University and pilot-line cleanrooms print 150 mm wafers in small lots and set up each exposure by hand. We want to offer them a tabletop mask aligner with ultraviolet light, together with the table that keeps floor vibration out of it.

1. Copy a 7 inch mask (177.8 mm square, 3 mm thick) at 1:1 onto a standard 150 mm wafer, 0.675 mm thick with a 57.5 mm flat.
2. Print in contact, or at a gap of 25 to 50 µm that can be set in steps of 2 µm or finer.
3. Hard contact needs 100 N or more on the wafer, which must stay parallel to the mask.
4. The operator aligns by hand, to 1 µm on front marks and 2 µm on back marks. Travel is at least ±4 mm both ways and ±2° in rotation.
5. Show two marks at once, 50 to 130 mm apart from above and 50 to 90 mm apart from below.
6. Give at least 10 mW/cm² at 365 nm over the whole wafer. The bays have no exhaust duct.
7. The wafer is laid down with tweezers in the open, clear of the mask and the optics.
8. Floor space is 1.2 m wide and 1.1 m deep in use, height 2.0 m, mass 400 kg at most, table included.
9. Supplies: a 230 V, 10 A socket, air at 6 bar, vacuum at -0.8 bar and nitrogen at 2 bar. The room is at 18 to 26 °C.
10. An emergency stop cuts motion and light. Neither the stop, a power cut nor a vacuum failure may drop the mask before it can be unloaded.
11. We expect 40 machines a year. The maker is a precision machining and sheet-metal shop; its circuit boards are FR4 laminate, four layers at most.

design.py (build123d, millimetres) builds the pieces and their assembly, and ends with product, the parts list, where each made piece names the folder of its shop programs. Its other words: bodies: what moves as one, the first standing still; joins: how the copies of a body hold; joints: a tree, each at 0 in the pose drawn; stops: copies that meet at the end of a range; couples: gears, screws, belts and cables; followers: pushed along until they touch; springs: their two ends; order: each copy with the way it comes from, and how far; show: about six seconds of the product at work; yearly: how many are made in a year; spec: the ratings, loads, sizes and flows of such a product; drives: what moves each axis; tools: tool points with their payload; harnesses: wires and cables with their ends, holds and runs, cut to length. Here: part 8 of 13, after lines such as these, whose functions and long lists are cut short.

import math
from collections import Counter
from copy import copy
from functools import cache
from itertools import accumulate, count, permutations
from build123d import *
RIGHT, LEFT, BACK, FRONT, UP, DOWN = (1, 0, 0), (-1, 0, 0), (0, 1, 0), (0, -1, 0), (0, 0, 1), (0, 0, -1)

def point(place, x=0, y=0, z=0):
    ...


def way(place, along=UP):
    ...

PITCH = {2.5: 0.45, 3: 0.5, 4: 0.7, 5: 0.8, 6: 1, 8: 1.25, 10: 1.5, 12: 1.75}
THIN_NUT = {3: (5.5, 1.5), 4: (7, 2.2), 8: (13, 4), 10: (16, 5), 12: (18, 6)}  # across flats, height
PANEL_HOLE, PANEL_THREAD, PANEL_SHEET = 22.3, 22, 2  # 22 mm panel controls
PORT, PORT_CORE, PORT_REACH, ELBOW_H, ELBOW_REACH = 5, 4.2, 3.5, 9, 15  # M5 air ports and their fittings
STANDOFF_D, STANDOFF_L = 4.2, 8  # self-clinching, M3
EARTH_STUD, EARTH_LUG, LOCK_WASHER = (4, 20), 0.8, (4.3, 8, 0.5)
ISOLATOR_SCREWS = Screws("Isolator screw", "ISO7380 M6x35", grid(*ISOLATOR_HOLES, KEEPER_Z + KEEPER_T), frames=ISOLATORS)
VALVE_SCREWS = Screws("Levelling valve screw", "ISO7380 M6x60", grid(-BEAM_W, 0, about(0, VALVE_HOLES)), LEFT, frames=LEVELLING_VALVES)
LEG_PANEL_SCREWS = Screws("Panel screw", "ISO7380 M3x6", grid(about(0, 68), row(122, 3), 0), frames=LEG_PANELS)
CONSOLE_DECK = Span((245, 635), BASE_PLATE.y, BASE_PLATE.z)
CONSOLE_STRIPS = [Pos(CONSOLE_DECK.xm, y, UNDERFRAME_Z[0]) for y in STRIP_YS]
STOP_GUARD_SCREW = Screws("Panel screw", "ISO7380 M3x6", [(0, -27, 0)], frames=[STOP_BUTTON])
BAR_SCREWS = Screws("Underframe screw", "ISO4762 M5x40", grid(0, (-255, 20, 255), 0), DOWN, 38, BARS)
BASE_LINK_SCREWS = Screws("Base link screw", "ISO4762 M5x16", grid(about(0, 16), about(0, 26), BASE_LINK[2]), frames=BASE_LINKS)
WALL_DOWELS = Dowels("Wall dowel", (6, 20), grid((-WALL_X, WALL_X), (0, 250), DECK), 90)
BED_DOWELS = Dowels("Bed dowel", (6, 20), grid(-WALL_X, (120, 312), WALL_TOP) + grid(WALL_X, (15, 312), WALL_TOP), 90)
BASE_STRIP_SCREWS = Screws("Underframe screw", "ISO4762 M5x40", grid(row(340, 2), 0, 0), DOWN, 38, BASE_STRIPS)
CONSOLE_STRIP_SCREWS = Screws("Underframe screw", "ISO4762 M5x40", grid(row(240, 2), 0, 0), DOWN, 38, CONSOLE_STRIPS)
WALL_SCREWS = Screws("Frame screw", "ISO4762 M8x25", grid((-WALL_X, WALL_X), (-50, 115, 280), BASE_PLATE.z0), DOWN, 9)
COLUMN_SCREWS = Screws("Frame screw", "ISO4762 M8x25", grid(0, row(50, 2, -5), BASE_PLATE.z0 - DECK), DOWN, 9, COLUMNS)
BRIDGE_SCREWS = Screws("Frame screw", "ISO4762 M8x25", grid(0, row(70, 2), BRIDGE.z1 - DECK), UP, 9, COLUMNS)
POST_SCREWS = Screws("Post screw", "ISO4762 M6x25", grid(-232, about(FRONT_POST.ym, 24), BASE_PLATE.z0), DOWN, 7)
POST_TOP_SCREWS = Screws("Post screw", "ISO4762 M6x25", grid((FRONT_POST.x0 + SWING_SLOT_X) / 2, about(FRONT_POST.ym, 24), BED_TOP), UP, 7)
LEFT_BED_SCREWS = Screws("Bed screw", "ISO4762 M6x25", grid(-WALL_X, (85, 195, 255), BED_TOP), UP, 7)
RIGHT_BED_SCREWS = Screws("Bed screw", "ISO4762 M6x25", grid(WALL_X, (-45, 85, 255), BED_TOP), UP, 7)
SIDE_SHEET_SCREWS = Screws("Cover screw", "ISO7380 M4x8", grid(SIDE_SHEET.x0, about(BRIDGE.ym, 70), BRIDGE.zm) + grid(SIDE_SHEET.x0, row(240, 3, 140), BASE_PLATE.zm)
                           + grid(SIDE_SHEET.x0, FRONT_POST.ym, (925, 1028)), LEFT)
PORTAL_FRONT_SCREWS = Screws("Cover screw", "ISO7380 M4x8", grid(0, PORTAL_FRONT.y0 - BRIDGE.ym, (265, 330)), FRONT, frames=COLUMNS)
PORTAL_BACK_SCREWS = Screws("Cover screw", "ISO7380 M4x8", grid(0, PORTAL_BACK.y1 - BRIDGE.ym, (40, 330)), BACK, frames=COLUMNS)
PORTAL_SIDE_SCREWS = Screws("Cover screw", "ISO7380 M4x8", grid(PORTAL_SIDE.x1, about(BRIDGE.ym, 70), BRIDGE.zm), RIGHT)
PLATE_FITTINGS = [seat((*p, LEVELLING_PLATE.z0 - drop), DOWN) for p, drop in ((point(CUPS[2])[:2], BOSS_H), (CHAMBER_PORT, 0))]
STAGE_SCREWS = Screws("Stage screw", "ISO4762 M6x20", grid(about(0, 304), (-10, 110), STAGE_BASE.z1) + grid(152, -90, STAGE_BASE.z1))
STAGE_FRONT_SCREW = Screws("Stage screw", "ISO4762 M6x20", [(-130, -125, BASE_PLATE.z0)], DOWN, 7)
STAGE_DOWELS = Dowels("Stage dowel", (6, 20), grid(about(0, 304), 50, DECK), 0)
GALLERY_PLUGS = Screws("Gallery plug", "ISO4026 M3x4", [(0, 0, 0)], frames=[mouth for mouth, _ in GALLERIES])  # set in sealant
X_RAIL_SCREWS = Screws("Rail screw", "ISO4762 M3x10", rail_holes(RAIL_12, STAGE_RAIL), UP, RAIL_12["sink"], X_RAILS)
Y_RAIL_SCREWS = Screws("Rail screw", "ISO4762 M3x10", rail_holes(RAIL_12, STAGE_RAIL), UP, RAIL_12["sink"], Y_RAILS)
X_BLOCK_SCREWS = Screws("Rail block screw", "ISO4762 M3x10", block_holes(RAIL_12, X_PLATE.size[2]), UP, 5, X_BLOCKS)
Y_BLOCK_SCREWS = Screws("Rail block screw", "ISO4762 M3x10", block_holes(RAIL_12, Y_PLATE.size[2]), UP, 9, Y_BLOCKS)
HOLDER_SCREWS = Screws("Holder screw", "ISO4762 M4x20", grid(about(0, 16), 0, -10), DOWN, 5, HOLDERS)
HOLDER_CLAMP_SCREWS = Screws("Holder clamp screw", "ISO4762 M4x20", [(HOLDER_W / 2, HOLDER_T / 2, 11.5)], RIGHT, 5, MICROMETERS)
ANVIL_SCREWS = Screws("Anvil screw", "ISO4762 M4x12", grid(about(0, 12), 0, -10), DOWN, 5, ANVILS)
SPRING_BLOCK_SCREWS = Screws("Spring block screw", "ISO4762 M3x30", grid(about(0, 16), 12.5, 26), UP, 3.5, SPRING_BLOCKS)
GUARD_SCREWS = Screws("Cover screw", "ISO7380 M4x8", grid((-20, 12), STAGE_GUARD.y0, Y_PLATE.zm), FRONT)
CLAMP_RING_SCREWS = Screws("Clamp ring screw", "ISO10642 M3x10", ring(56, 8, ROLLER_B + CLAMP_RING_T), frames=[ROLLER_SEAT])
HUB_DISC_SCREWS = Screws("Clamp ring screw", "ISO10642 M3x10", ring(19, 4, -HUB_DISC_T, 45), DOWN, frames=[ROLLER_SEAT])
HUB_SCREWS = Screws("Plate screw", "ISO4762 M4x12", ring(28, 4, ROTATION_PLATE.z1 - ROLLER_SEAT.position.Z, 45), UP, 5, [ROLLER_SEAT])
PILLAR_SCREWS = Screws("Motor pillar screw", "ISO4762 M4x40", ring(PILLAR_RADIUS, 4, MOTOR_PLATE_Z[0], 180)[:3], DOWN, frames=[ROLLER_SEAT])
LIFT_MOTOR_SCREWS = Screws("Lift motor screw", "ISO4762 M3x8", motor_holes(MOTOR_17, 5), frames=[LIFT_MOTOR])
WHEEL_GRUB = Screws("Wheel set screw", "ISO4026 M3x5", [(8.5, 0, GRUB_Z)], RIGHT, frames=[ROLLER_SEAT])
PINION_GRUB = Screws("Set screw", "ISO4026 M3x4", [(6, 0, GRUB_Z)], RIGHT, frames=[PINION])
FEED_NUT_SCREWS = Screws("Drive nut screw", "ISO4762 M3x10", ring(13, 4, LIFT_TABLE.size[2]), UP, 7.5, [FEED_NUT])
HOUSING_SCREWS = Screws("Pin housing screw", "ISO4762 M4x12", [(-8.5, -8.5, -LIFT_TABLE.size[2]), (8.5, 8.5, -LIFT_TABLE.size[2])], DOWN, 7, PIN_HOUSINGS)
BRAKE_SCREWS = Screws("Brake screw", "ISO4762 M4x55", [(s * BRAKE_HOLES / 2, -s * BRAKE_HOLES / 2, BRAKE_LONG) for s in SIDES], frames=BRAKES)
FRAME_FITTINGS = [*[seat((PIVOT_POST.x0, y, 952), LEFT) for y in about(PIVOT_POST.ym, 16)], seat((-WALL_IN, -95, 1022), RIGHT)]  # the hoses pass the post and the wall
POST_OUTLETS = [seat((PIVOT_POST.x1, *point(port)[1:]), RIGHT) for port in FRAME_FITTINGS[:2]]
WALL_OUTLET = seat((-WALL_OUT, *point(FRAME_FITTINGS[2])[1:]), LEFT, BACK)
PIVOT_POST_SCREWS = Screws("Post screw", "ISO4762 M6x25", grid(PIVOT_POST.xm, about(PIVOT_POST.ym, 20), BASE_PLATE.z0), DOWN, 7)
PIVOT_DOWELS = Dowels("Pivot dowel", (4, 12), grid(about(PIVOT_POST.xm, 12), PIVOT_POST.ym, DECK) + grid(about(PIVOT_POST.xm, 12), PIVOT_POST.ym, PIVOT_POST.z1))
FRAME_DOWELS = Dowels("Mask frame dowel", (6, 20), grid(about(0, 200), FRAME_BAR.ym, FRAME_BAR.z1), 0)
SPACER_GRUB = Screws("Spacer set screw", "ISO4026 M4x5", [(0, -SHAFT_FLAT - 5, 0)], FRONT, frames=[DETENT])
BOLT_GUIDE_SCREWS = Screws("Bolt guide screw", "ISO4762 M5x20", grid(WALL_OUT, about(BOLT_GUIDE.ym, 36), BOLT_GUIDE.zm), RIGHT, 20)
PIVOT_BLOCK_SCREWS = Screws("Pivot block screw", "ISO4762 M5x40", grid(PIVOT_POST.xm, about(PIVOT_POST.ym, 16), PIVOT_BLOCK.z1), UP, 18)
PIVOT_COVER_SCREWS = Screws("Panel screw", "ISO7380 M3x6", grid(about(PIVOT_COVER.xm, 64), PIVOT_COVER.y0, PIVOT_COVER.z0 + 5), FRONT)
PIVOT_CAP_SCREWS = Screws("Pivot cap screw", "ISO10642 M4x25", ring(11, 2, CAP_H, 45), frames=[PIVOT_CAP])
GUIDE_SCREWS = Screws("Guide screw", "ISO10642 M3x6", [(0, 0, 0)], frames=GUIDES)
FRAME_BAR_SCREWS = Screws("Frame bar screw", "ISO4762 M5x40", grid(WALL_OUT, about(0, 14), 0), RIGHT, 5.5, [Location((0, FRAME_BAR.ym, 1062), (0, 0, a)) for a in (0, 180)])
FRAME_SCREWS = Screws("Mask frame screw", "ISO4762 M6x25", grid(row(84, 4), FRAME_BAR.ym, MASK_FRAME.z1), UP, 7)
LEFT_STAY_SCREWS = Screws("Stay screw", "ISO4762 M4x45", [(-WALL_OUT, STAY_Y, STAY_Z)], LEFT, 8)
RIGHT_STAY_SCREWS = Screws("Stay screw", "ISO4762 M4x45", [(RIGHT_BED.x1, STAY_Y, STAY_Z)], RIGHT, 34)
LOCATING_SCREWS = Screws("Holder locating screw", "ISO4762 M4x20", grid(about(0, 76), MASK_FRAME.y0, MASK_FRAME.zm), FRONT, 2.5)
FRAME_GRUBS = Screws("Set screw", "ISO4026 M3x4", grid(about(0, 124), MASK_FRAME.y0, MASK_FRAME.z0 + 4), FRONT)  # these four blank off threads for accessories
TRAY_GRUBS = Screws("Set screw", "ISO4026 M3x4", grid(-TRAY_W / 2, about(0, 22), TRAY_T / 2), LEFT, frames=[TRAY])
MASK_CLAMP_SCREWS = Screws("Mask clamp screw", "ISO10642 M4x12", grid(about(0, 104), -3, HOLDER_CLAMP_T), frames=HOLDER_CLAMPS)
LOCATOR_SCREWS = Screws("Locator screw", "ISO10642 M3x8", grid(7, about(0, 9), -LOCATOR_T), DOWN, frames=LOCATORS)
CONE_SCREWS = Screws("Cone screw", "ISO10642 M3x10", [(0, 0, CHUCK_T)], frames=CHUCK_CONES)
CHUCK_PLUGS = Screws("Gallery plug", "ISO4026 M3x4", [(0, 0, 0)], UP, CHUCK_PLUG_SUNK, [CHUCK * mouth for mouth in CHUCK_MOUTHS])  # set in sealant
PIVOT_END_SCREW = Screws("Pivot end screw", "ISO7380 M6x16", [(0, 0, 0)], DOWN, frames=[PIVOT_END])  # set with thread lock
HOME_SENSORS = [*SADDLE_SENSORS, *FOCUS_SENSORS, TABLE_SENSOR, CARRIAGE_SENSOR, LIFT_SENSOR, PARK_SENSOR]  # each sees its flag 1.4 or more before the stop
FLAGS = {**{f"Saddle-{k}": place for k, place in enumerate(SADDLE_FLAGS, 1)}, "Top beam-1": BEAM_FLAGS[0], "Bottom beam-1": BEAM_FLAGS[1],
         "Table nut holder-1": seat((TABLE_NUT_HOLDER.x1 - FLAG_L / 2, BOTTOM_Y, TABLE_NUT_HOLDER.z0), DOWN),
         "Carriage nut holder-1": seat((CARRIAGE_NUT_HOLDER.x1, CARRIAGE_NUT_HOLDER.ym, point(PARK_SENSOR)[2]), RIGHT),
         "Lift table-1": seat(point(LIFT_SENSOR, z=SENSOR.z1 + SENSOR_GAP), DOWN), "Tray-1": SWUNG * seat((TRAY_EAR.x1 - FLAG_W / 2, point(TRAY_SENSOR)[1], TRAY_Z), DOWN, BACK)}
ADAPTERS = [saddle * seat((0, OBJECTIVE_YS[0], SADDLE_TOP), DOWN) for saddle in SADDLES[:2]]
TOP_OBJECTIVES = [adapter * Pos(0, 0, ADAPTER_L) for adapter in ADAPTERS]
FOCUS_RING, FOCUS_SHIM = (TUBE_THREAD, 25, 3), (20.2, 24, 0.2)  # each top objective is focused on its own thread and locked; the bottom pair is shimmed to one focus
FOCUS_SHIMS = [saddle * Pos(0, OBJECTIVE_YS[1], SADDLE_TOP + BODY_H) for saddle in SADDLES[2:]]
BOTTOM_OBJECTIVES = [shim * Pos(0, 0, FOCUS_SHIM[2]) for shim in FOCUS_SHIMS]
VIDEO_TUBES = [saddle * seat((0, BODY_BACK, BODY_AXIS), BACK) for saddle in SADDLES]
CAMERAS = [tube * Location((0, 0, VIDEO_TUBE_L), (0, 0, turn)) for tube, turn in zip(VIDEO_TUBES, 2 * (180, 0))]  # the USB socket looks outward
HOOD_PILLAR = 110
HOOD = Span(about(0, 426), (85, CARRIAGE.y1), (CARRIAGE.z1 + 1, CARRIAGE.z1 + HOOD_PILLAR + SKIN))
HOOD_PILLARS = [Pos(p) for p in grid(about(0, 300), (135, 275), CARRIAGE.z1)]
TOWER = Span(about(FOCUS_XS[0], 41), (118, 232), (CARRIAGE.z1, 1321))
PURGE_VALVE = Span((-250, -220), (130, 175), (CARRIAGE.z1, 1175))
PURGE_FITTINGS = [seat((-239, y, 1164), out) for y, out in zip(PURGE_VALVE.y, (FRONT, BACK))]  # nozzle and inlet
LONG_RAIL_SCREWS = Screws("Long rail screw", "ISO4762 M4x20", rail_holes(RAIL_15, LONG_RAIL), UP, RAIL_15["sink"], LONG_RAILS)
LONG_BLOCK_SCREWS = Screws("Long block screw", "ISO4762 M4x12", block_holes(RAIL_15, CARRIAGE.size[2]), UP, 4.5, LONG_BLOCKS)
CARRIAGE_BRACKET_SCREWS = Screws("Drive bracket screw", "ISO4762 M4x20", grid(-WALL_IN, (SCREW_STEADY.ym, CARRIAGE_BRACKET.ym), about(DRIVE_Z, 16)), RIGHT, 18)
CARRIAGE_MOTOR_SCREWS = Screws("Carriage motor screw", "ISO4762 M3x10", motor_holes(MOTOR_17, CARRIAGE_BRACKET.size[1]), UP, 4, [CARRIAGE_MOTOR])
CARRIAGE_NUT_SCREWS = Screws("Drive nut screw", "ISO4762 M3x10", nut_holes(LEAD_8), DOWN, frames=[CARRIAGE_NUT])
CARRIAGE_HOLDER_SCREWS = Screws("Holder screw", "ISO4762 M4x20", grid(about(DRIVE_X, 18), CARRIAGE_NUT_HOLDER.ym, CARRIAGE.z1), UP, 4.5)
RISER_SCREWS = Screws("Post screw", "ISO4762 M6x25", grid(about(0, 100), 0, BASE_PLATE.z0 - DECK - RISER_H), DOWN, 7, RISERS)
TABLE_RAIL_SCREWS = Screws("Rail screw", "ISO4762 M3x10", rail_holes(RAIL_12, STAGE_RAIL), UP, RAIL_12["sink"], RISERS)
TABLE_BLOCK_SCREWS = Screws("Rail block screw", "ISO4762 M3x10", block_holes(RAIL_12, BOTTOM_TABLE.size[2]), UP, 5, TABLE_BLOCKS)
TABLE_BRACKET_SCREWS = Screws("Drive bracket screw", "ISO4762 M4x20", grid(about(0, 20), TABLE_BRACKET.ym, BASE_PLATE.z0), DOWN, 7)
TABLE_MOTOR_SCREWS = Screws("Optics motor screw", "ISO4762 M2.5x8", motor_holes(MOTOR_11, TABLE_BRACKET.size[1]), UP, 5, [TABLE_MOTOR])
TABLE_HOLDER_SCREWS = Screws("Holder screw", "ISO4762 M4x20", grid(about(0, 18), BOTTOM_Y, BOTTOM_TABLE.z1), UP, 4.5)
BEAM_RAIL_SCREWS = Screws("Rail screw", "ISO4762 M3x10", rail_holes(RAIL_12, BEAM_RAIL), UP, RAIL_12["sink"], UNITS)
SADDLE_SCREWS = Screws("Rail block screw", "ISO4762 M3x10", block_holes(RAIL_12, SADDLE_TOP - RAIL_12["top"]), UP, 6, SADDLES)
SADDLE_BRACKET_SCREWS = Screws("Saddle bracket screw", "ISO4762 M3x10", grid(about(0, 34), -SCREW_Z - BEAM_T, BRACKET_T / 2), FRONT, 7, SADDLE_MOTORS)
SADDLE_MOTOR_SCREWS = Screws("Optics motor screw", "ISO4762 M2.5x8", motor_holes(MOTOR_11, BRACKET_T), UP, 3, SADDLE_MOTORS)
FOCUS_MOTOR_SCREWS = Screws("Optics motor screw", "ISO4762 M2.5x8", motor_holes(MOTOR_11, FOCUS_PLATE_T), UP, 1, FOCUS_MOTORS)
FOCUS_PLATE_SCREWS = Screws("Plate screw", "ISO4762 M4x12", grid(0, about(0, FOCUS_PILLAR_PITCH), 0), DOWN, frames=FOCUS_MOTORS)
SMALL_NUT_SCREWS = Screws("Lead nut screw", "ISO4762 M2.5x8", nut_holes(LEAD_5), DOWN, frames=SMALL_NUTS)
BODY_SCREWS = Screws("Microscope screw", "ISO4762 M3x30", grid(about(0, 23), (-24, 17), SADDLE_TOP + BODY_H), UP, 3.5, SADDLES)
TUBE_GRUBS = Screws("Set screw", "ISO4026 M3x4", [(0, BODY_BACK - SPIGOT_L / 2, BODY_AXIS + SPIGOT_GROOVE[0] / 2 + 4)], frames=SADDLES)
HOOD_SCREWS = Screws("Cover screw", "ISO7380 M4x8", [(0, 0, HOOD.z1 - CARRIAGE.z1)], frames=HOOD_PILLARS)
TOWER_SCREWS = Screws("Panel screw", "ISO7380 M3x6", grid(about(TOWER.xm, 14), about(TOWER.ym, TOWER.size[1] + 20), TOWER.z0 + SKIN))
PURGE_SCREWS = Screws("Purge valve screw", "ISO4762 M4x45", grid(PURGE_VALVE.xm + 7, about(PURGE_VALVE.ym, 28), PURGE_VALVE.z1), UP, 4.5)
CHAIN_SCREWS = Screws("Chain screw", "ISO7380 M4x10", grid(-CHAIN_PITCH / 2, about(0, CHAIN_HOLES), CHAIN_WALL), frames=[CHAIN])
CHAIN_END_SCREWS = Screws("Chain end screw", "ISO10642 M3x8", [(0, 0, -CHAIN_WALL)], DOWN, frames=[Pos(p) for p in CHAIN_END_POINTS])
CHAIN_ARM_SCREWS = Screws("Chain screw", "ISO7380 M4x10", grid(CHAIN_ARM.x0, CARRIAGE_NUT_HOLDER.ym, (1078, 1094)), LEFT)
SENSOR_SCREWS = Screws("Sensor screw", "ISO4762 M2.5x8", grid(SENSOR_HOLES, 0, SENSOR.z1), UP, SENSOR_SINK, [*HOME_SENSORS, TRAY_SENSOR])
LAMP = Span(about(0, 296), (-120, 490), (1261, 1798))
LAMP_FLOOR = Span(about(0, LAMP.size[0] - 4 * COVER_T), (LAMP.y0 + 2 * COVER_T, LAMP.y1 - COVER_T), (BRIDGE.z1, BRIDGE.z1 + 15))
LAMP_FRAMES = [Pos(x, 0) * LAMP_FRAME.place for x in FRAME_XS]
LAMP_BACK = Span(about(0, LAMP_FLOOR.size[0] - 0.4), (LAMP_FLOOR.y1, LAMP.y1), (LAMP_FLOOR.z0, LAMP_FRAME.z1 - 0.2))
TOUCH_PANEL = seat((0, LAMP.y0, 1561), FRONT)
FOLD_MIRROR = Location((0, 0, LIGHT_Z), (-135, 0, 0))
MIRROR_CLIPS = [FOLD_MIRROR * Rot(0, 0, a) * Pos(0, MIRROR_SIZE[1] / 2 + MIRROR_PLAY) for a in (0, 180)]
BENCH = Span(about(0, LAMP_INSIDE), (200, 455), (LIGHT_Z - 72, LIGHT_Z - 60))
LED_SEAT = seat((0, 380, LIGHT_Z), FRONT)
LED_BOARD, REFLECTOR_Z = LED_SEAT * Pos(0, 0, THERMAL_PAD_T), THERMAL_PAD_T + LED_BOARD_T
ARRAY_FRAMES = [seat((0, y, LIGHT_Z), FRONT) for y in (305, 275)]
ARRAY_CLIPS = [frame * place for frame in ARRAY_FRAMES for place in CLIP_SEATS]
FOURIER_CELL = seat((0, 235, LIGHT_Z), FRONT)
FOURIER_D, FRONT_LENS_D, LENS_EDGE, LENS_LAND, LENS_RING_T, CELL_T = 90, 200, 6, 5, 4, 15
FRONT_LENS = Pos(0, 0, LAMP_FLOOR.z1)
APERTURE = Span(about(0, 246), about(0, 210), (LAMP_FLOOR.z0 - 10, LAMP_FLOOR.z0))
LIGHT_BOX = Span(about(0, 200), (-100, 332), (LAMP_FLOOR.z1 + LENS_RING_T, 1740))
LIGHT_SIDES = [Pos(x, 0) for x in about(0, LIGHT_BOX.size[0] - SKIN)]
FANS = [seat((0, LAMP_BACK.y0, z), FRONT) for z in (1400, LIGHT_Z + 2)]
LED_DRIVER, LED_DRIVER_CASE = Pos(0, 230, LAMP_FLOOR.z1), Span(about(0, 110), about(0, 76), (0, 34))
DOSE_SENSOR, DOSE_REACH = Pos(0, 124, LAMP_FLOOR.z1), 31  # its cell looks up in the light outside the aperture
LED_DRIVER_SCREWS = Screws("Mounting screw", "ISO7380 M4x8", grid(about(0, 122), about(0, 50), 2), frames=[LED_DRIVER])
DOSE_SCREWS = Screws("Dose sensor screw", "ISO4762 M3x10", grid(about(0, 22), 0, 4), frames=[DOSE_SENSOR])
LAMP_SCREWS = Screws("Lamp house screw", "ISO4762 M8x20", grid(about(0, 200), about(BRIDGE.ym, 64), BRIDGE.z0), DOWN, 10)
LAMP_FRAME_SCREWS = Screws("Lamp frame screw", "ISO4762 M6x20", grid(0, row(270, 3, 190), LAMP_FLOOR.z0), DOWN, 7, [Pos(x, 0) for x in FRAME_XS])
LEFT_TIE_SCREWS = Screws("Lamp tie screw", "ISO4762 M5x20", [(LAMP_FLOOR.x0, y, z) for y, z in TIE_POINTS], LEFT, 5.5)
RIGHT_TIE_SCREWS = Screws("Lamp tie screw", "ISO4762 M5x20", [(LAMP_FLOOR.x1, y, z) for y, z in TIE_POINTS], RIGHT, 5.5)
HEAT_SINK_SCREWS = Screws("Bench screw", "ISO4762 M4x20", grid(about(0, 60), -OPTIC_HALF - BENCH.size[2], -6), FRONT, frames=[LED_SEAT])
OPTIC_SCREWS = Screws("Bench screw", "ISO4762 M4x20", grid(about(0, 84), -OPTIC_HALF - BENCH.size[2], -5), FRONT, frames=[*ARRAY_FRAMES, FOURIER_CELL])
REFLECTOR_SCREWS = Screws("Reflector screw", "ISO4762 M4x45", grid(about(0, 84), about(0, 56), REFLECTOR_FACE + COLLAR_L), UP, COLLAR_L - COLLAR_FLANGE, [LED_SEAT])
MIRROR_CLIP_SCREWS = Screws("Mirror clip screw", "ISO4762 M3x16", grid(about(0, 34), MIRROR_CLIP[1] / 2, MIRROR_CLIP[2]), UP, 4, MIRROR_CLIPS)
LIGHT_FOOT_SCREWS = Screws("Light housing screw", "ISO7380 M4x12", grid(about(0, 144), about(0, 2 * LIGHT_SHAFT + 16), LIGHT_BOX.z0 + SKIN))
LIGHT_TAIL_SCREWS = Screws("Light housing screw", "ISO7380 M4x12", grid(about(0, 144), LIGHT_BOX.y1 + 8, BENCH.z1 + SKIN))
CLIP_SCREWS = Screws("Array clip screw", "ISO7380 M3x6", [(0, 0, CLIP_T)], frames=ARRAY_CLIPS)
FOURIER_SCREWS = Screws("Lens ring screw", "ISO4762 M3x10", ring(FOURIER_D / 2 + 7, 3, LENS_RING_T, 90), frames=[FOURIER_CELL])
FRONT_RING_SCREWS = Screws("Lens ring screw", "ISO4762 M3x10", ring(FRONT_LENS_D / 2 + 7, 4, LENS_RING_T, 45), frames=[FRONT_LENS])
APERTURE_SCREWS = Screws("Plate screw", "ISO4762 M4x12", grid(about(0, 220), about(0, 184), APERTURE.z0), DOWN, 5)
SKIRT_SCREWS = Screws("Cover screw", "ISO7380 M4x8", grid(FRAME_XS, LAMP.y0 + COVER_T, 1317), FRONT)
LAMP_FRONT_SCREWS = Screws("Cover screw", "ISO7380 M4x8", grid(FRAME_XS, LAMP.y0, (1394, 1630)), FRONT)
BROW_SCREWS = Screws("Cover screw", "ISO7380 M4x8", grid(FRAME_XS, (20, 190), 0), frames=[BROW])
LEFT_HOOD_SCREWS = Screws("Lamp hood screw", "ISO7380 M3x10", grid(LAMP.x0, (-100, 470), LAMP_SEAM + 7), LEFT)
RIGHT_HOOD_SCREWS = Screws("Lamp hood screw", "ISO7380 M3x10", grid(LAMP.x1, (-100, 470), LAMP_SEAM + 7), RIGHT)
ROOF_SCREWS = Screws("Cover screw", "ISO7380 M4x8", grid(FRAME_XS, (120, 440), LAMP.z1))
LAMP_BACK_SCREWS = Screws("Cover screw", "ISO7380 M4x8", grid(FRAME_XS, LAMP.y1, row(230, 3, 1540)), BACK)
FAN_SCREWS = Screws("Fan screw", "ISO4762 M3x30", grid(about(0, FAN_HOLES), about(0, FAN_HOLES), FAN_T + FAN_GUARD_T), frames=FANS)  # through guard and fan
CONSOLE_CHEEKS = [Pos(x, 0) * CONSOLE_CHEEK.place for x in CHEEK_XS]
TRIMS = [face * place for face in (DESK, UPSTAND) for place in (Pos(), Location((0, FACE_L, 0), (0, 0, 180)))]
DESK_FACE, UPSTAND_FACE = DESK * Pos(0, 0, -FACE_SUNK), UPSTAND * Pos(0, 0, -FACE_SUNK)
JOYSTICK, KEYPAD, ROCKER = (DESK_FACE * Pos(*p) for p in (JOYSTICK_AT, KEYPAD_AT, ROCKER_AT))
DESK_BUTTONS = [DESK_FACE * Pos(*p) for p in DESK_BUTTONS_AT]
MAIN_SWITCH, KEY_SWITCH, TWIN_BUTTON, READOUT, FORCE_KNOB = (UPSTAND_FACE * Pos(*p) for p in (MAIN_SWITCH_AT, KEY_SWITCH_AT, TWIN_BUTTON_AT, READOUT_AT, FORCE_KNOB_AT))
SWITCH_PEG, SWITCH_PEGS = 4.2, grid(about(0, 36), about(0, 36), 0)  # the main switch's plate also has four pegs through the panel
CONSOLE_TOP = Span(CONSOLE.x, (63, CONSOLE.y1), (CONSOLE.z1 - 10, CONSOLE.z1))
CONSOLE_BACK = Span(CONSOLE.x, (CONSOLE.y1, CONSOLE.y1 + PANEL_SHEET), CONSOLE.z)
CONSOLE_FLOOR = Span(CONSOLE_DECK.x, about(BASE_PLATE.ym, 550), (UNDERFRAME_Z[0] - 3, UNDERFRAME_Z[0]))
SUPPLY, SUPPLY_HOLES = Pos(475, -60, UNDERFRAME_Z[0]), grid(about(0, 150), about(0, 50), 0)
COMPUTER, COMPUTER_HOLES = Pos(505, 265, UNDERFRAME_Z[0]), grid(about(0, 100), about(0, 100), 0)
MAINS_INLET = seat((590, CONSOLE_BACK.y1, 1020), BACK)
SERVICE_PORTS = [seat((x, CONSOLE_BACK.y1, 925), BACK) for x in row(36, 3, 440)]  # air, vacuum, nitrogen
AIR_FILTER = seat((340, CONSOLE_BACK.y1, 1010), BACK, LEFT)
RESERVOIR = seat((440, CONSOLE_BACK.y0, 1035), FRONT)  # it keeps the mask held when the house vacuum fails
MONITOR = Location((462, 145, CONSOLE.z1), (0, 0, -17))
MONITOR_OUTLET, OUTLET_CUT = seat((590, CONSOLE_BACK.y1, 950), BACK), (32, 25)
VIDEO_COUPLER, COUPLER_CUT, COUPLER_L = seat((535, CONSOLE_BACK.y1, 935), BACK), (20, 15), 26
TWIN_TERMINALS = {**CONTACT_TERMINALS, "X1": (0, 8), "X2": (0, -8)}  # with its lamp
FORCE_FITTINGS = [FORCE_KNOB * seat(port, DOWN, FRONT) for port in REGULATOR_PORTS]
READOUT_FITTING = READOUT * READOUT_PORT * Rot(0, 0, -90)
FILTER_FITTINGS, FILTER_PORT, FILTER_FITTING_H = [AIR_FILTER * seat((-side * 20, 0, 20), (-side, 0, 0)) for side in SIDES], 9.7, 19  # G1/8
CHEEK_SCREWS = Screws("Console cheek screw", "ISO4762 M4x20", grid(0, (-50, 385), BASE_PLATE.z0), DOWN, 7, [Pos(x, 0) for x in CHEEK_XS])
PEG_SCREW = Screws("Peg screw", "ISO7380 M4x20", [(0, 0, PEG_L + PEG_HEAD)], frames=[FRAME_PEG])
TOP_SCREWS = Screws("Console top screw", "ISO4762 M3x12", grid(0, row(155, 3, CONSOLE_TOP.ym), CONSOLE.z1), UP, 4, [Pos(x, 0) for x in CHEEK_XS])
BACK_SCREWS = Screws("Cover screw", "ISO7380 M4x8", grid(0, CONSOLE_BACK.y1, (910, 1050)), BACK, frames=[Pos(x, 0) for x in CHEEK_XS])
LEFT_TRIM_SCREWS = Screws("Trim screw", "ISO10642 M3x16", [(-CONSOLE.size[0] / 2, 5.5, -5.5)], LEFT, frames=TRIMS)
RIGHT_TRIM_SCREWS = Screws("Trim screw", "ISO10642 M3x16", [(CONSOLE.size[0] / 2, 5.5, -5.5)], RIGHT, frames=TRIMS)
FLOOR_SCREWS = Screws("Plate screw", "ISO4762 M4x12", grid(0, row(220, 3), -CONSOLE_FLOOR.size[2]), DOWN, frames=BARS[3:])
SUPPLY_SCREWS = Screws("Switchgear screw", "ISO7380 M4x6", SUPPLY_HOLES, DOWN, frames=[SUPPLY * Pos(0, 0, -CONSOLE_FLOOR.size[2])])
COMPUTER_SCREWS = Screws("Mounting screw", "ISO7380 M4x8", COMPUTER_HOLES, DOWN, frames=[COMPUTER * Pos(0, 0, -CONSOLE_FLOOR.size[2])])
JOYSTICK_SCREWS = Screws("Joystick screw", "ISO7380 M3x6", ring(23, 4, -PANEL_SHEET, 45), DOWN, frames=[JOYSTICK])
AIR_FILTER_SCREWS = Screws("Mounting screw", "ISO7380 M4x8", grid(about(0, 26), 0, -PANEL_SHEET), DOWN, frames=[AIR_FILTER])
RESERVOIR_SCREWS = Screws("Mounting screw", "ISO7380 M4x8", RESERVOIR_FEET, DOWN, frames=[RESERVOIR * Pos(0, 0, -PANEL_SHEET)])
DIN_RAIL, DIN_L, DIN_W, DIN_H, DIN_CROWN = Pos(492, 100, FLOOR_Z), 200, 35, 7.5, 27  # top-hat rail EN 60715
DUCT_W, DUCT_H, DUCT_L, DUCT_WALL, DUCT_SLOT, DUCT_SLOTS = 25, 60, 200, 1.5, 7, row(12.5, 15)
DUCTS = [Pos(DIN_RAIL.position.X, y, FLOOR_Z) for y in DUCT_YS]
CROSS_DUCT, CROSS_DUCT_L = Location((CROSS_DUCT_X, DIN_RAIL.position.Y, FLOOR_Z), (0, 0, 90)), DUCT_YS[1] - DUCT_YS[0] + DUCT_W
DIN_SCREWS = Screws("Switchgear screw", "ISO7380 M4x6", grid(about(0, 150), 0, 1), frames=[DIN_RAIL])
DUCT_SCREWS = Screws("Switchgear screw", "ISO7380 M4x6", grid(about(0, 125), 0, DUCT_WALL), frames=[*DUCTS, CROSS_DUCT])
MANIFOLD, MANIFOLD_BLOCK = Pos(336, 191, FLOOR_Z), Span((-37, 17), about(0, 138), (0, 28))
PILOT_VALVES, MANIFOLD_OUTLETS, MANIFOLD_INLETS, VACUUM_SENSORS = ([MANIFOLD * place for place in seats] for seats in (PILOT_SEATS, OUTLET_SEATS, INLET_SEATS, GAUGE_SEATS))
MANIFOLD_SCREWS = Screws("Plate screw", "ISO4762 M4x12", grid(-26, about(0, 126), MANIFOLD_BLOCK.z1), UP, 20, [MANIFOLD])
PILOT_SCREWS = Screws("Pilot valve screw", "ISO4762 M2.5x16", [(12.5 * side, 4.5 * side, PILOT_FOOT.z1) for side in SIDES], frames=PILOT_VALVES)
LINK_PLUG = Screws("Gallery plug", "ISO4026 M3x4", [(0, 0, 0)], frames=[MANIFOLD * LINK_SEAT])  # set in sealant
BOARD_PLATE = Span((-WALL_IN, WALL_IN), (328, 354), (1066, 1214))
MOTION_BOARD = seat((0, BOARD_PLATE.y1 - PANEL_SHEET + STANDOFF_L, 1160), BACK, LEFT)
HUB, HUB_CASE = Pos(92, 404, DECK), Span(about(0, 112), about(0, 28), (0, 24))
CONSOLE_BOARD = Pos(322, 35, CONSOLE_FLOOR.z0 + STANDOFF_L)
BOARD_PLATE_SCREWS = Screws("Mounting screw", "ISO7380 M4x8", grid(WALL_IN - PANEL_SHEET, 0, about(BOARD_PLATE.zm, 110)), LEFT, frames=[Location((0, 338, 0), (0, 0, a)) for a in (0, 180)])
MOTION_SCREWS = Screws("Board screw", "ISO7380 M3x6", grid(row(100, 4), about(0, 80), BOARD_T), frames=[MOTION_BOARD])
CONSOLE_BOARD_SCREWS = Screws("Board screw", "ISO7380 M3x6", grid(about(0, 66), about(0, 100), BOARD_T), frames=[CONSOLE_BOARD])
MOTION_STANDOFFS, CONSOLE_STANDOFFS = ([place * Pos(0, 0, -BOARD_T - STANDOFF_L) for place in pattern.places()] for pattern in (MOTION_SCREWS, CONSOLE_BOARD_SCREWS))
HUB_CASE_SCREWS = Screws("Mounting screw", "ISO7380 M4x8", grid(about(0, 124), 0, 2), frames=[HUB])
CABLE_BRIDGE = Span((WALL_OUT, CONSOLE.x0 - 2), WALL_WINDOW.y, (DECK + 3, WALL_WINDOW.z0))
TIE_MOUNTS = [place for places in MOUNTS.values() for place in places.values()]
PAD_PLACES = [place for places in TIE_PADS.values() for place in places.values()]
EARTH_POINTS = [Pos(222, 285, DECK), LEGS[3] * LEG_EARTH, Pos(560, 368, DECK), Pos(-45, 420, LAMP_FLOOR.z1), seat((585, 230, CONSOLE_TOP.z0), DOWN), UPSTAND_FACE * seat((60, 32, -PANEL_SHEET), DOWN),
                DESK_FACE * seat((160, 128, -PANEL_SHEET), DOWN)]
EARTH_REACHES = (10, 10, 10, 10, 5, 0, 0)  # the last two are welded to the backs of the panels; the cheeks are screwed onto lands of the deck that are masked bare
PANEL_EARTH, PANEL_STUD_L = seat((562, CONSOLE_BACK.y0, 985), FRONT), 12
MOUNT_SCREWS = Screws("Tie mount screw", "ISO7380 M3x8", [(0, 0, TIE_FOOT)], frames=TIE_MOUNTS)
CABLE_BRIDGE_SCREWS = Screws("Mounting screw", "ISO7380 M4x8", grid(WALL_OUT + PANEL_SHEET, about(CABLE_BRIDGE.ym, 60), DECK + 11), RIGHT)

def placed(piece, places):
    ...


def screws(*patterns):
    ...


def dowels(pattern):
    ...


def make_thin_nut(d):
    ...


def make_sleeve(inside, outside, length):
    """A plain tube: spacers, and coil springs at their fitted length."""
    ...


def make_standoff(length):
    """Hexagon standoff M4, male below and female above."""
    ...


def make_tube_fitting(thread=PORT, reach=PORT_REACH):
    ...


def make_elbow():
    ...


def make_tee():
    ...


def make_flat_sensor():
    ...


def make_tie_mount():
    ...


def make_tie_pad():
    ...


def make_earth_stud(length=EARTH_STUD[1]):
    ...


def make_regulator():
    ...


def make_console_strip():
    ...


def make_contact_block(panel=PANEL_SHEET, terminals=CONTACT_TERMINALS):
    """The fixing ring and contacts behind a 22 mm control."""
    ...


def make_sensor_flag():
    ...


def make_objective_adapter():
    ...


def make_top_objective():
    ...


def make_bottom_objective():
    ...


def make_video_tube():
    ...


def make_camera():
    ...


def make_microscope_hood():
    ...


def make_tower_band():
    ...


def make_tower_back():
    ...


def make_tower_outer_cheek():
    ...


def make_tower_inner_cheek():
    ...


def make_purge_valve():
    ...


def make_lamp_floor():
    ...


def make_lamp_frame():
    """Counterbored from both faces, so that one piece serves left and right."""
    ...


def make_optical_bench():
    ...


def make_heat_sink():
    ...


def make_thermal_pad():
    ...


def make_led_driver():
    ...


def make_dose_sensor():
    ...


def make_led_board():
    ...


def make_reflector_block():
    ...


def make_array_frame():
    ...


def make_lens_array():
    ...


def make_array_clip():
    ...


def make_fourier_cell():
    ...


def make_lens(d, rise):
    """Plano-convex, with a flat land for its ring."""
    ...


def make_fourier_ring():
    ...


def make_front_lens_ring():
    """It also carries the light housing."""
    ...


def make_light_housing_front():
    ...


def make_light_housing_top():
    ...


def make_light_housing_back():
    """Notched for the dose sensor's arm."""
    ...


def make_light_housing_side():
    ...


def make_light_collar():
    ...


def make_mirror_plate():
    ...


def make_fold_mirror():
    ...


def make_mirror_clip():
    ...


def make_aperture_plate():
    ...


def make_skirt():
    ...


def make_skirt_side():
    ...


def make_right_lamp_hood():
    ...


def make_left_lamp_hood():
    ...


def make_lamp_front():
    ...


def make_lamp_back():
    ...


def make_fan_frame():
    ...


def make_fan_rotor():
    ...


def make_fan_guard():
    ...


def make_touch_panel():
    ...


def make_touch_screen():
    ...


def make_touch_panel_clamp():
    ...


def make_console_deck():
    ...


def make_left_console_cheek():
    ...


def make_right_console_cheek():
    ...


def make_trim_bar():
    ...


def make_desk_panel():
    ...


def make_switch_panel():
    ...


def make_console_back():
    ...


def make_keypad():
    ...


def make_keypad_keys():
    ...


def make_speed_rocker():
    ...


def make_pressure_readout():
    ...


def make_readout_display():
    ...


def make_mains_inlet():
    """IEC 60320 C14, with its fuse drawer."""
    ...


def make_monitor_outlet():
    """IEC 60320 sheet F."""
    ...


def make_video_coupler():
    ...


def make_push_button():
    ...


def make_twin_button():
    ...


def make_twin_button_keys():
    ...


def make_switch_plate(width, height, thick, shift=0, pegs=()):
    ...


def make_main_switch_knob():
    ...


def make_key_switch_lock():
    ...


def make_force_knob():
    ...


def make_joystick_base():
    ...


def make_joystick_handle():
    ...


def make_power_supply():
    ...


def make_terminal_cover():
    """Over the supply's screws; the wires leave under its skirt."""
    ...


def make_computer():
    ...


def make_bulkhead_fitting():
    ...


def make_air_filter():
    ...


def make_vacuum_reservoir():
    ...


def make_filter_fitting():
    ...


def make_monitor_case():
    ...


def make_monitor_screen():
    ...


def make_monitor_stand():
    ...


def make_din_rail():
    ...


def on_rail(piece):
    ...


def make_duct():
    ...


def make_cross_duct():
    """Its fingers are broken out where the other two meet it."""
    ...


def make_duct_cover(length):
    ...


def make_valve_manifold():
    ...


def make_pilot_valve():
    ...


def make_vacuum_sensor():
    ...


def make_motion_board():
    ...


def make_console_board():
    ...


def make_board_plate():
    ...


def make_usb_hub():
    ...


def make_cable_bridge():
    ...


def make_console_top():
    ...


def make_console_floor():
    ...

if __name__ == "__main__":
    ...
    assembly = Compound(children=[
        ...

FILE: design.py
        *placed(make_objective_adapter(), ADAPTERS),  # Objective adapter
        *placed(make_sleeve(*FOCUS_RING), ADAPTERS),  # Objective lock ring
        *placed(make_sleeve(*FOCUS_SHIM), FOCUS_SHIMS),  # Objective shim
        *placed(make_top_objective(), TOP_OBJECTIVES),  # Top objective
        *placed(make_bottom_objective(), BOTTOM_OBJECTIVES),  # Bottom objective
        *placed(make_video_tube(), VIDEO_TUBES),  # Video tube
        *placed(make_camera(), CAMERAS),  # Camera
        *placed(make_standoff(HOOD_PILLAR), HOOD_PILLARS),  # Hood pillar
        HOOD.place * make_microscope_hood(),  # Microscope hood-1
        TOWER.place * make_tower_band(),  # Tower band-1
        TOWER.place * make_tower_back(),  # Tower back-1
        TOWER.place * make_tower_outer_cheek(),  # Tower outer cheek-1
        TOWER.place * make_tower_inner_cheek(),  # Tower inner cheek-1
        PURGE_VALVE.place * make_purge_valve(),  # Purge valve-1
        *placed(make_tube_fitting(), PURGE_FITTINGS),  # Purge fitting
        *placed(make_tube_fitting(), [*PLATE_FITTINGS, *FRAME_FITTINGS]),  # Tube fitting
        *placed(make_tube_fitting(), POST_OUTLETS),  # Post outlet fitting
        WALL_OUTLET * make_elbow(),  # Wall elbow-1
        *placed(make_flat_sensor(), HOME_SENSORS),  # Home switch
        *placed(make_sensor_flag(), FLAGS.values()),  # Sensor flag
        *placed(make_tie_mount(), TIE_MOUNTS),  # Tie mount
        *dowels(WALL_DOWELS),  # Wall dowel
        *dowels(BED_DOWELS),  # Bed dowel
        *dowels(STAGE_DOWELS),  # Stage dowel
        *dowels(PIVOT_DOWELS),  # Pivot dowel
        *dowels(FRAME_DOWELS),  # Mask frame dowel
        LAMP_FLOOR.place * make_lamp_floor(),  # Lamp floor-1
        *placed(make_lamp_frame(), LAMP_FRAMES),  # Lamp frame
        BENCH.place * make_optical_bench(),  # Optical bench-1
        LED_SEAT * make_heat_sink(),  # Heat sink-1
        LED_SEAT * make_thermal_pad(),  # Thermal pad-1
        LED_BOARD * make_led_board(),  # LED board-1
        LED_DRIVER * make_led_driver(),  # LED driver-1
        DOSE_SENSOR * make_dose_sensor(),  # Dose sensor-1
        LED_SEAT * make_reflector_block(),  # Reflector block-1
        *placed(make_array_frame(), ARRAY_FRAMES),  # Array frame
        *placed(make_lens_array(), ARRAY_FRAMES),  # Lens array
        *placed(make_array_clip(), ARRAY_CLIPS),  # Array clip
        FOURIER_CELL * make_fourier_cell(),  # Fourier cell-1
        FOURIER_CELL * make_lens(FOURIER_D, 2.6),  # Fourier lens-1
        FOURIER_CELL * make_fourier_ring(),  # Fourier ring-1
        FOLD_MIRROR * make_mirror_plate(),  # Mirror plate-1
        FOLD_MIRROR * make_fold_mirror(),  # Fold mirror-1
        *placed(make_mirror_clip(), MIRROR_CLIPS),  # Mirror clip
        LED_SEAT * make_light_collar(),  # Light collar-1
        LIGHT_BOX.place * make_light_housing_front(),  # Light housing front-1
        LIGHT_BOX.place * make_light_housing_top(),  # Light housing top-1
        LIGHT_BOX.place * make_light_housing_back(),  # Light housing back-1
        *placed(make_light_housing_side(), [side * LIGHT_BOX.place for side in LIGHT_SIDES]),  # Light housing side
        FRONT_LENS * make_lens(FRONT_LENS_D, 15),  # Front lens-1
        FRONT_LENS * make_front_lens_ring(),  # Front lens ring-1
        APERTURE.place * make_aperture_plate(),  # Aperture plate-1
        LAMP.place * make_skirt(),  # Skirt-1
        LAMP.place * make_skirt_side(),  # Skirt side-1
        LAMP.place * make_left_lamp_hood(),  # Left lamp hood-1
        LAMP.place * make_right_lamp_hood(),  # Right lamp hood-1
        LAMP.place * make_lamp_front(),  # Lamp front-1
        LAMP_BACK.place * make_lamp_back(),  # Lamp back-1
        *placed(make_fan_frame(), FANS),  # Fan frame
        *placed(make_fan_rotor(), FANS),  # Fan rotor
        *placed(make_fan_guard(), FANS),  # Fan guard
        TOUCH_PANEL * make_touch_panel(),  # Touch panel-1
        TOUCH_PANEL * make_touch_screen(),  # Touch screen-1
        TOUCH_PANEL * make_touch_panel_clamp(),  # Touch panel clamp-1
        CONSOLE_DECK.place * make_console_deck(),  # Console deck-1
        *placed(make_console_strip(), CONSOLE_STRIPS),  # Console strip
        CONSOLE_CHEEKS[0] * make_left_console_cheek(),  # Left console cheek-1
        CONSOLE_CHEEKS[1] * make_right_console_cheek(),  # Right console cheek-1
        *placed(make_trim_bar(), TRIMS),  # Trim bar
        DESK_FACE * make_desk_panel(),  # Desk panel-1
        UPSTAND_FACE * make_switch_panel(),  # Switch panel-1
        CONSOLE_TOP.place * make_console_top(),  # Console top-1
        CONSOLE_BACK.place * make_console_back(),  # Console back-1
        CONSOLE_FLOOR.place * make_console_floor(),  # Console floor-1
        SUPPLY * make_power_supply(),  # Power supply-1
        SUPPLY * make_terminal_cover(),  # Terminal cover-1
        COMPUTER * make_computer(),  # Computer-1
        JOYSTICK * make_joystick_base(),  # Joystick base-1
        JOYSTICK * make_joystick_handle(),  # Joystick handle-1
        KEYPAD * make_keypad(),  # Keypad-1
        KEYPAD * make_keypad_keys(),  # Keypad keys-1
        ROCKER * make_speed_rocker(),  # Speed rocker-1
        *placed(make_push_button(), DESK_BUTTONS),  # Push button
        TWIN_BUTTON * make_twin_button(),  # Twin button-1
        TWIN_BUTTON * make_twin_button_keys(),  # Twin button keys-1
        KEY_SWITCH * make_switch_plate(32, 40, 4, 4),  # Key switch plate-1
        KEY_SWITCH * make_key_switch_lock(),  # Key switch lock-1
        MAIN_SWITCH * make_switch_plate(48, 48, 8, pegs=SWITCH_PEGS),  # Main switch plate-1
        MAIN_SWITCH * make_main_switch_knob(),  # Main switch knob-1
        MAIN_SWITCH * make_contact_block(),  # Main switch contacts-1
        *placed(make_contact_block(), [*DESK_BUTTONS, KEY_SWITCH]),  # Contact block
        TWIN_BUTTON * make_contact_block(PANEL_SHEET, TWIN_TERMINALS),  # Twin contacts-1
        READOUT * make_pressure_readout(),  # Pressure readout-1
        READOUT * make_readout_display(),  # Readout display-1
        FORCE_KNOB * make_regulator(),  # Force regulator-1
        FORCE_KNOB * make_force_knob(),  # Force knob-1
        MAINS_INLET * make_mains_inlet(),  # Mains inlet-1
        *placed(make_bulkhead_fitting(), SERVICE_PORTS),  # Bulkhead fitting
        *placed(make_thin_nut(12), [port * Pos(0, 0, -PANEL_SHEET - THIN_NUT[12][1]) for port in SERVICE_PORTS]),  # Bulkhead nut
        AIR_FILTER * make_air_filter(),  # Air filter-1
        *placed(make_filter_fitting(), FILTER_FITTINGS),  # Filter fitting
        MONITOR_OUTLET * make_monitor_outlet(),  # Monitor outlet-1
        VIDEO_COUPLER * make_video_coupler(),  # Video coupler-1
        PANEL_EARTH * Pos(0, 0, PANEL_STUD_L - PANEL_SHEET) * make_earth_stud(PANEL_STUD_L),  # Panel earth stud-1
        DIN_RAIL * make_din_rail(),  # DIN rail-1
        *on_rail("End stop"),  # End stop
        *on_rail("Circuit protector"),  # Circuit protector
        *on_rail("Contactor"),  # Contactor
        *on_rail("Safety relay"),  # Safety relay
        *on_rail("Earth terminal"),  # Earth terminal
        *on_rail("Neutral terminal"),  # Neutral terminal
        *on_rail("Live terminal"),  # Live terminal
        *on_rail("Breaker"),  # Breaker
        *placed(make_duct(), DUCTS),  # Wiring duct
        *placed(make_duct_cover(DUCT_L), DUCTS),  # Duct cover
        CROSS_DUCT * make_cross_duct(),  # Cross duct-1
        CROSS_DUCT * make_duct_cover(CROSS_DUCT_L),  # Cross duct cover-1
        MANIFOLD * make_valve_manifold(),  # Valve manifold-1
        *placed(make_pilot_valve(), PILOT_VALVES[:5]),  # Pilot valve
        PILOT_VALVES[5] * make_pilot_valve(),  # Mask valve-1
        PILOT_VALVES[6] * make_pilot_valve(),  # Brake valve-1
        *placed(make_vacuum_sensor(), VACUUM_SENSORS),  # Vacuum sensor
        *placed(make_elbow(), [*MANIFOLD_OUTLETS, FORCE_FITTINGS[0], READOUT_FITTING]),  # Console elbow
        *placed(make_tee(), [*MANIFOLD_INLETS[:2], FORCE_FITTINGS[1]]),  # Console tee
        MANIFOLD_INLETS[2] * make_tube_fitting(),  # Manifold fitting-1
        RESERVOIR * make_vacuum_reservoir(),  # Vacuum reservoir-1
        CONSOLE_BOARD * make_console_board(),  # Console board-1

        BOARD_PLATE.place * make_board_plate(),  # Board plate-1
        MOTION_BOARD * make_motion_board(),  # Motion board-1
        *placed(make_sleeve(3, STANDOFF_D, STANDOFF_L), [*MOTION_STANDOFFS, *CONSOLE_STANDOFFS]),  # Board standoff
        HUB * make_usb_hub(),  # USB hub-1
        CABLE_BRIDGE.place * make_cable_bridge(),  # Cable bridge-1
        *placed(make_tie_pad(), PAD_PLACES),  # Adhesive tie mount
        MONITOR * make_monitor_case(),  # Monitor case-1
        MONITOR * make_monitor_screen(),  # Monitor screen-1
        MONITOR * make_monitor_stand(),  # Monitor stand-1
        *screws(ISOLATOR_SCREWS),  # Isolator screw
        *screws(VALVE_SCREWS),  # Levelling valve screw
        *screws(LEG_PANEL_SCREWS, STOP_GUARD_SCREW, PIVOT_COVER_SCREWS, TOWER_SCREWS),  # Panel screw
        *screws(BAR_SCREWS, BASE_STRIP_SCREWS, CONSOLE_STRIP_SCREWS),  # Underframe screw
        *screws(WALL_SCREWS, COLUMN_SCREWS, BRIDGE_SCREWS),  # Frame screw
        *screws(POST_SCREWS, POST_TOP_SCREWS, PIVOT_POST_SCREWS, RISER_SCREWS),  # Post screw
        *screws(LEFT_BED_SCREWS, RIGHT_BED_SCREWS),  # Bed screw
        *screws(SIDE_SHEET_SCREWS, PORTAL_FRONT_SCREWS, PORTAL_BACK_SCREWS, PORTAL_SIDE_SCREWS, GUARD_SCREWS, HOOD_SCREWS, SKIRT_SCREWS, LAMP_FRONT_SCREWS, BROW_SCREWS, ROOF_SCREWS, LAMP_BACK_SCREWS, BACK_SCREWS),  # Cover screw
        *screws(STAGE_SCREWS, STAGE_FRONT_SCREW),  # Stage screw
        *screws(X_RAIL_SCREWS, Y_RAIL_SCREWS, TABLE_RAIL_SCREWS, BEAM_RAIL_SCREWS),  # Rail screw
        *screws(X_BLOCK_SCREWS, Y_BLOCK_SCREWS, TABLE_BLOCK_SCREWS, SADDLE_SCREWS),  # Rail block screw
        *screws(HOLDER_SCREWS, CARRIAGE_HOLDER_SCREWS, TABLE_HOLDER_SCREWS),  # Holder screw
        *screws(HOLDER_CLAMP_SCREWS),  # Holder clamp screw
        *screws(ANVIL_SCREWS),  # Anvil screw
        *screws(SPRING_BLOCK_SCREWS),  # Spring block screw
        *screws(CLAMP_RING_SCREWS, HUB_DISC_SCREWS),  # Clamp ring screw
        *screws(PILLAR_SCREWS),  # Motor pillar screw
        *screws(LIFT_MOTOR_SCREWS),  # Lift motor screw
        *screws(WHEEL_GRUB),  # Wheel set screw
        *screws(PINION_GRUB, FRAME_GRUBS, TRAY_GRUBS, TUBE_GRUBS),  # Set screw
        *screws(FEED_NUT_SCREWS, CARRIAGE_NUT_SCREWS),  # Drive nut screw
        *screws(HOUSING_SCREWS),  # Pin housing screw
        *screws(BRAKE_SCREWS),  # Brake screw
        *screws(PIVOT_BLOCK_SCREWS),  # Pivot block screw
        *screws(PIVOT_CAP_SCREWS),  # Pivot cap screw
        *screws(GUIDE_SCREWS),  # Guide screw
        *screws(FRAME_BAR_SCREWS),  # Frame bar screw
        *screws(FRAME_SCREWS),  # Mask frame screw
        *screws(LEFT_STAY_SCREWS, RIGHT_STAY_SCREWS),  # Stay screw
        *screws(LOCATING_SCREWS),  # Holder locating screw
        *screws(MASK_CLAMP_SCREWS),  # Mask clamp screw
        *screws(LOCATOR_SCREWS),  # Locator screw
        *screws(CONE_SCREWS),  # Cone screw
        *screws(GALLERY_PLUGS, CHUCK_PLUGS, LINK_PLUG),  # Gallery plug
        *screws(PIVOT_END_SCREW),  # Pivot end screw
        *screws(PEG_SCREW),  # Peg screw
        *screws(LONG_RAIL_SCREWS),  # Long rail screw
        *screws(LONG_BLOCK_SCREWS),  # Long block screw
        *screws(CARRIAGE_BRACKET_SCREWS, TABLE_BRACKET_SCREWS),  # Drive bracket screw
        *screws(CARRIAGE_MOTOR_SCREWS),  # Carriage motor screw
        *screws(TABLE_MOTOR_SCREWS, SADDLE_MOTOR_SCREWS, FOCUS_MOTOR_SCREWS),  # Optics motor screw
        *screws(SADDLE_BRACKET_SCREWS),  # Saddle bracket screw
        *screws(HUB_SCREWS, FOCUS_PLATE_SCREWS, APERTURE_SCREWS, FLOOR_SCREWS, MANIFOLD_SCREWS),  # Plate screw
        *screws(SMALL_NUT_SCREWS),  # Lead nut screw
        *screws(BODY_SCREWS),  # Microscope screw
        *screws(PURGE_SCREWS),  # Purge valve screw
        *screws(SPACER_GRUB),  # Spacer set screw
        *screws(BOLT_GUIDE_SCREWS),  # Bolt guide screw
        *screws(CHAIN_SCREWS, CHAIN_ARM_SCREWS),  # Chain screw
        *screws(SENSOR_SCREWS),  # Sensor screw
        *screws(MOUNT_SCREWS),  # Tie mount screw
        *screws(LAMP_SCREWS),  # Lamp house screw
        *screws(LAMP_FRAME_SCREWS),  # Lamp frame screw
        *screws(LEFT_TIE_SCREWS, RIGHT_TIE_SCREWS),  # Lamp tie screw
        *screws(HEAT_SINK_SCREWS, OPTIC_SCREWS),  # Bench screw
        *screws(REFLECTOR_SCREWS),  # Reflector screw
        *screws(CLIP_SCREWS),  # Array clip screw
        *screws(MIRROR_CLIP_SCREWS),  # Mirror clip screw
        *screws(LIGHT_FOOT_SCREWS, LIGHT_TAIL_SCREWS),  # Light housing screw
        *screws(CHAIN_END_SCREWS),  # Chain end screw
        *screws(LED_DRIVER_SCREWS, COMPUTER_SCREWS, AIR_FILTER_SCREWS, RESERVOIR_SCREWS, BOARD_PLATE_SCREWS, HUB_CASE_SCREWS, CABLE_BRIDGE_SCREWS),  # Mounting screw
        *screws(BASE_LINK_SCREWS),  # Base link screw
        *screws(FOURIER_SCREWS, FRONT_RING_SCREWS),  # Lens ring screw
        *screws(LEFT_HOOD_SCREWS, RIGHT_HOOD_SCREWS),  # Lamp hood screw
        *screws(FAN_SCREWS),  # Fan screw
        *screws(CHEEK_SCREWS),  # Console cheek screw
        *screws(TOP_SCREWS),  # Console top screw
        *screws(LEFT_TRIM_SCREWS, RIGHT_TRIM_SCREWS),  # Trim screw
        *screws(SUPPLY_SCREWS, DIN_SCREWS, DUCT_SCREWS),  # Switchgear screw
        *screws(JOYSTICK_SCREWS),  # Joystick screw
        *screws(DOSE_SCREWS),  # Dose sensor screw
        *screws(PILOT_SCREWS),  # Pilot valve screw
        *screws(MOTION_SCREWS, CONSOLE_BOARD_SCREWS),  # Board screw
    ])


# ---------------------------------------------------------------- Product: pieces
ALLOY, ANODISED, HARD_ANODISED = "aluminium 6061-T6", "#17171a anodised", "#3a3936 anodised"
WHITE, DARK, SATIN, SCREEN = "#dcdcde paint", "#34353a paint", "aluminium", "#5c9cf0 paint"
BLACK, BRIGHT, POLISHED = (ALLOY, ANODISED), (ALLOY, "aluminium"), ("stainless steel 304", "polished stainless steel")
WHITE_SHEET, DARK_SHEET, STAND_STEEL = ("aluminium 5052-H32", WHITE), ("aluminium 5052-H32", DARK), ("mild steel S235", DARK)
HARD, SPRING, GROUND = ("stainless steel 420", "ground steel"), ("stainless steel 304", "stainless steel"), ("bearing steel", "ground steel")
RACE = ("stainless steel 440C", "ground steel")


def made(folder, material, finish, **more):
    return {"folder": folder, "material": material, "finish": finish, **more}


def bought(name, material, finish, grams, threads=None):
    return {"bought": name, "material": material, "finish": finish, "grams": grams, **({"threads": threads} if threads else {})}


def male(d, pitch, start, end):
    return {"male": True, "d": d, "pitch": pitch, "from": [0, 0, start], "to": [0, 0, end]}


def female(d, depth, mouths, along=DOWN, pitch=None):
    return [{"male": False, "d": d, "pitch": pitch or PITCH[d], "from": list(p), "to": [a + depth * b for a, b in zip(p, along)]} for p in mouths]


def earth_seat(k, plate):
    own = plate.place.inverse() * EARTH_POINTS[k]
    return female(EARTH_STUD[0], EARTH_REACHES[k] + 1, [point(own)], way(own, DOWN))


def ports(*places):
    return [thread for place in places for thread in female(PORT, 6, [point(place)], way(place, DOWN))]
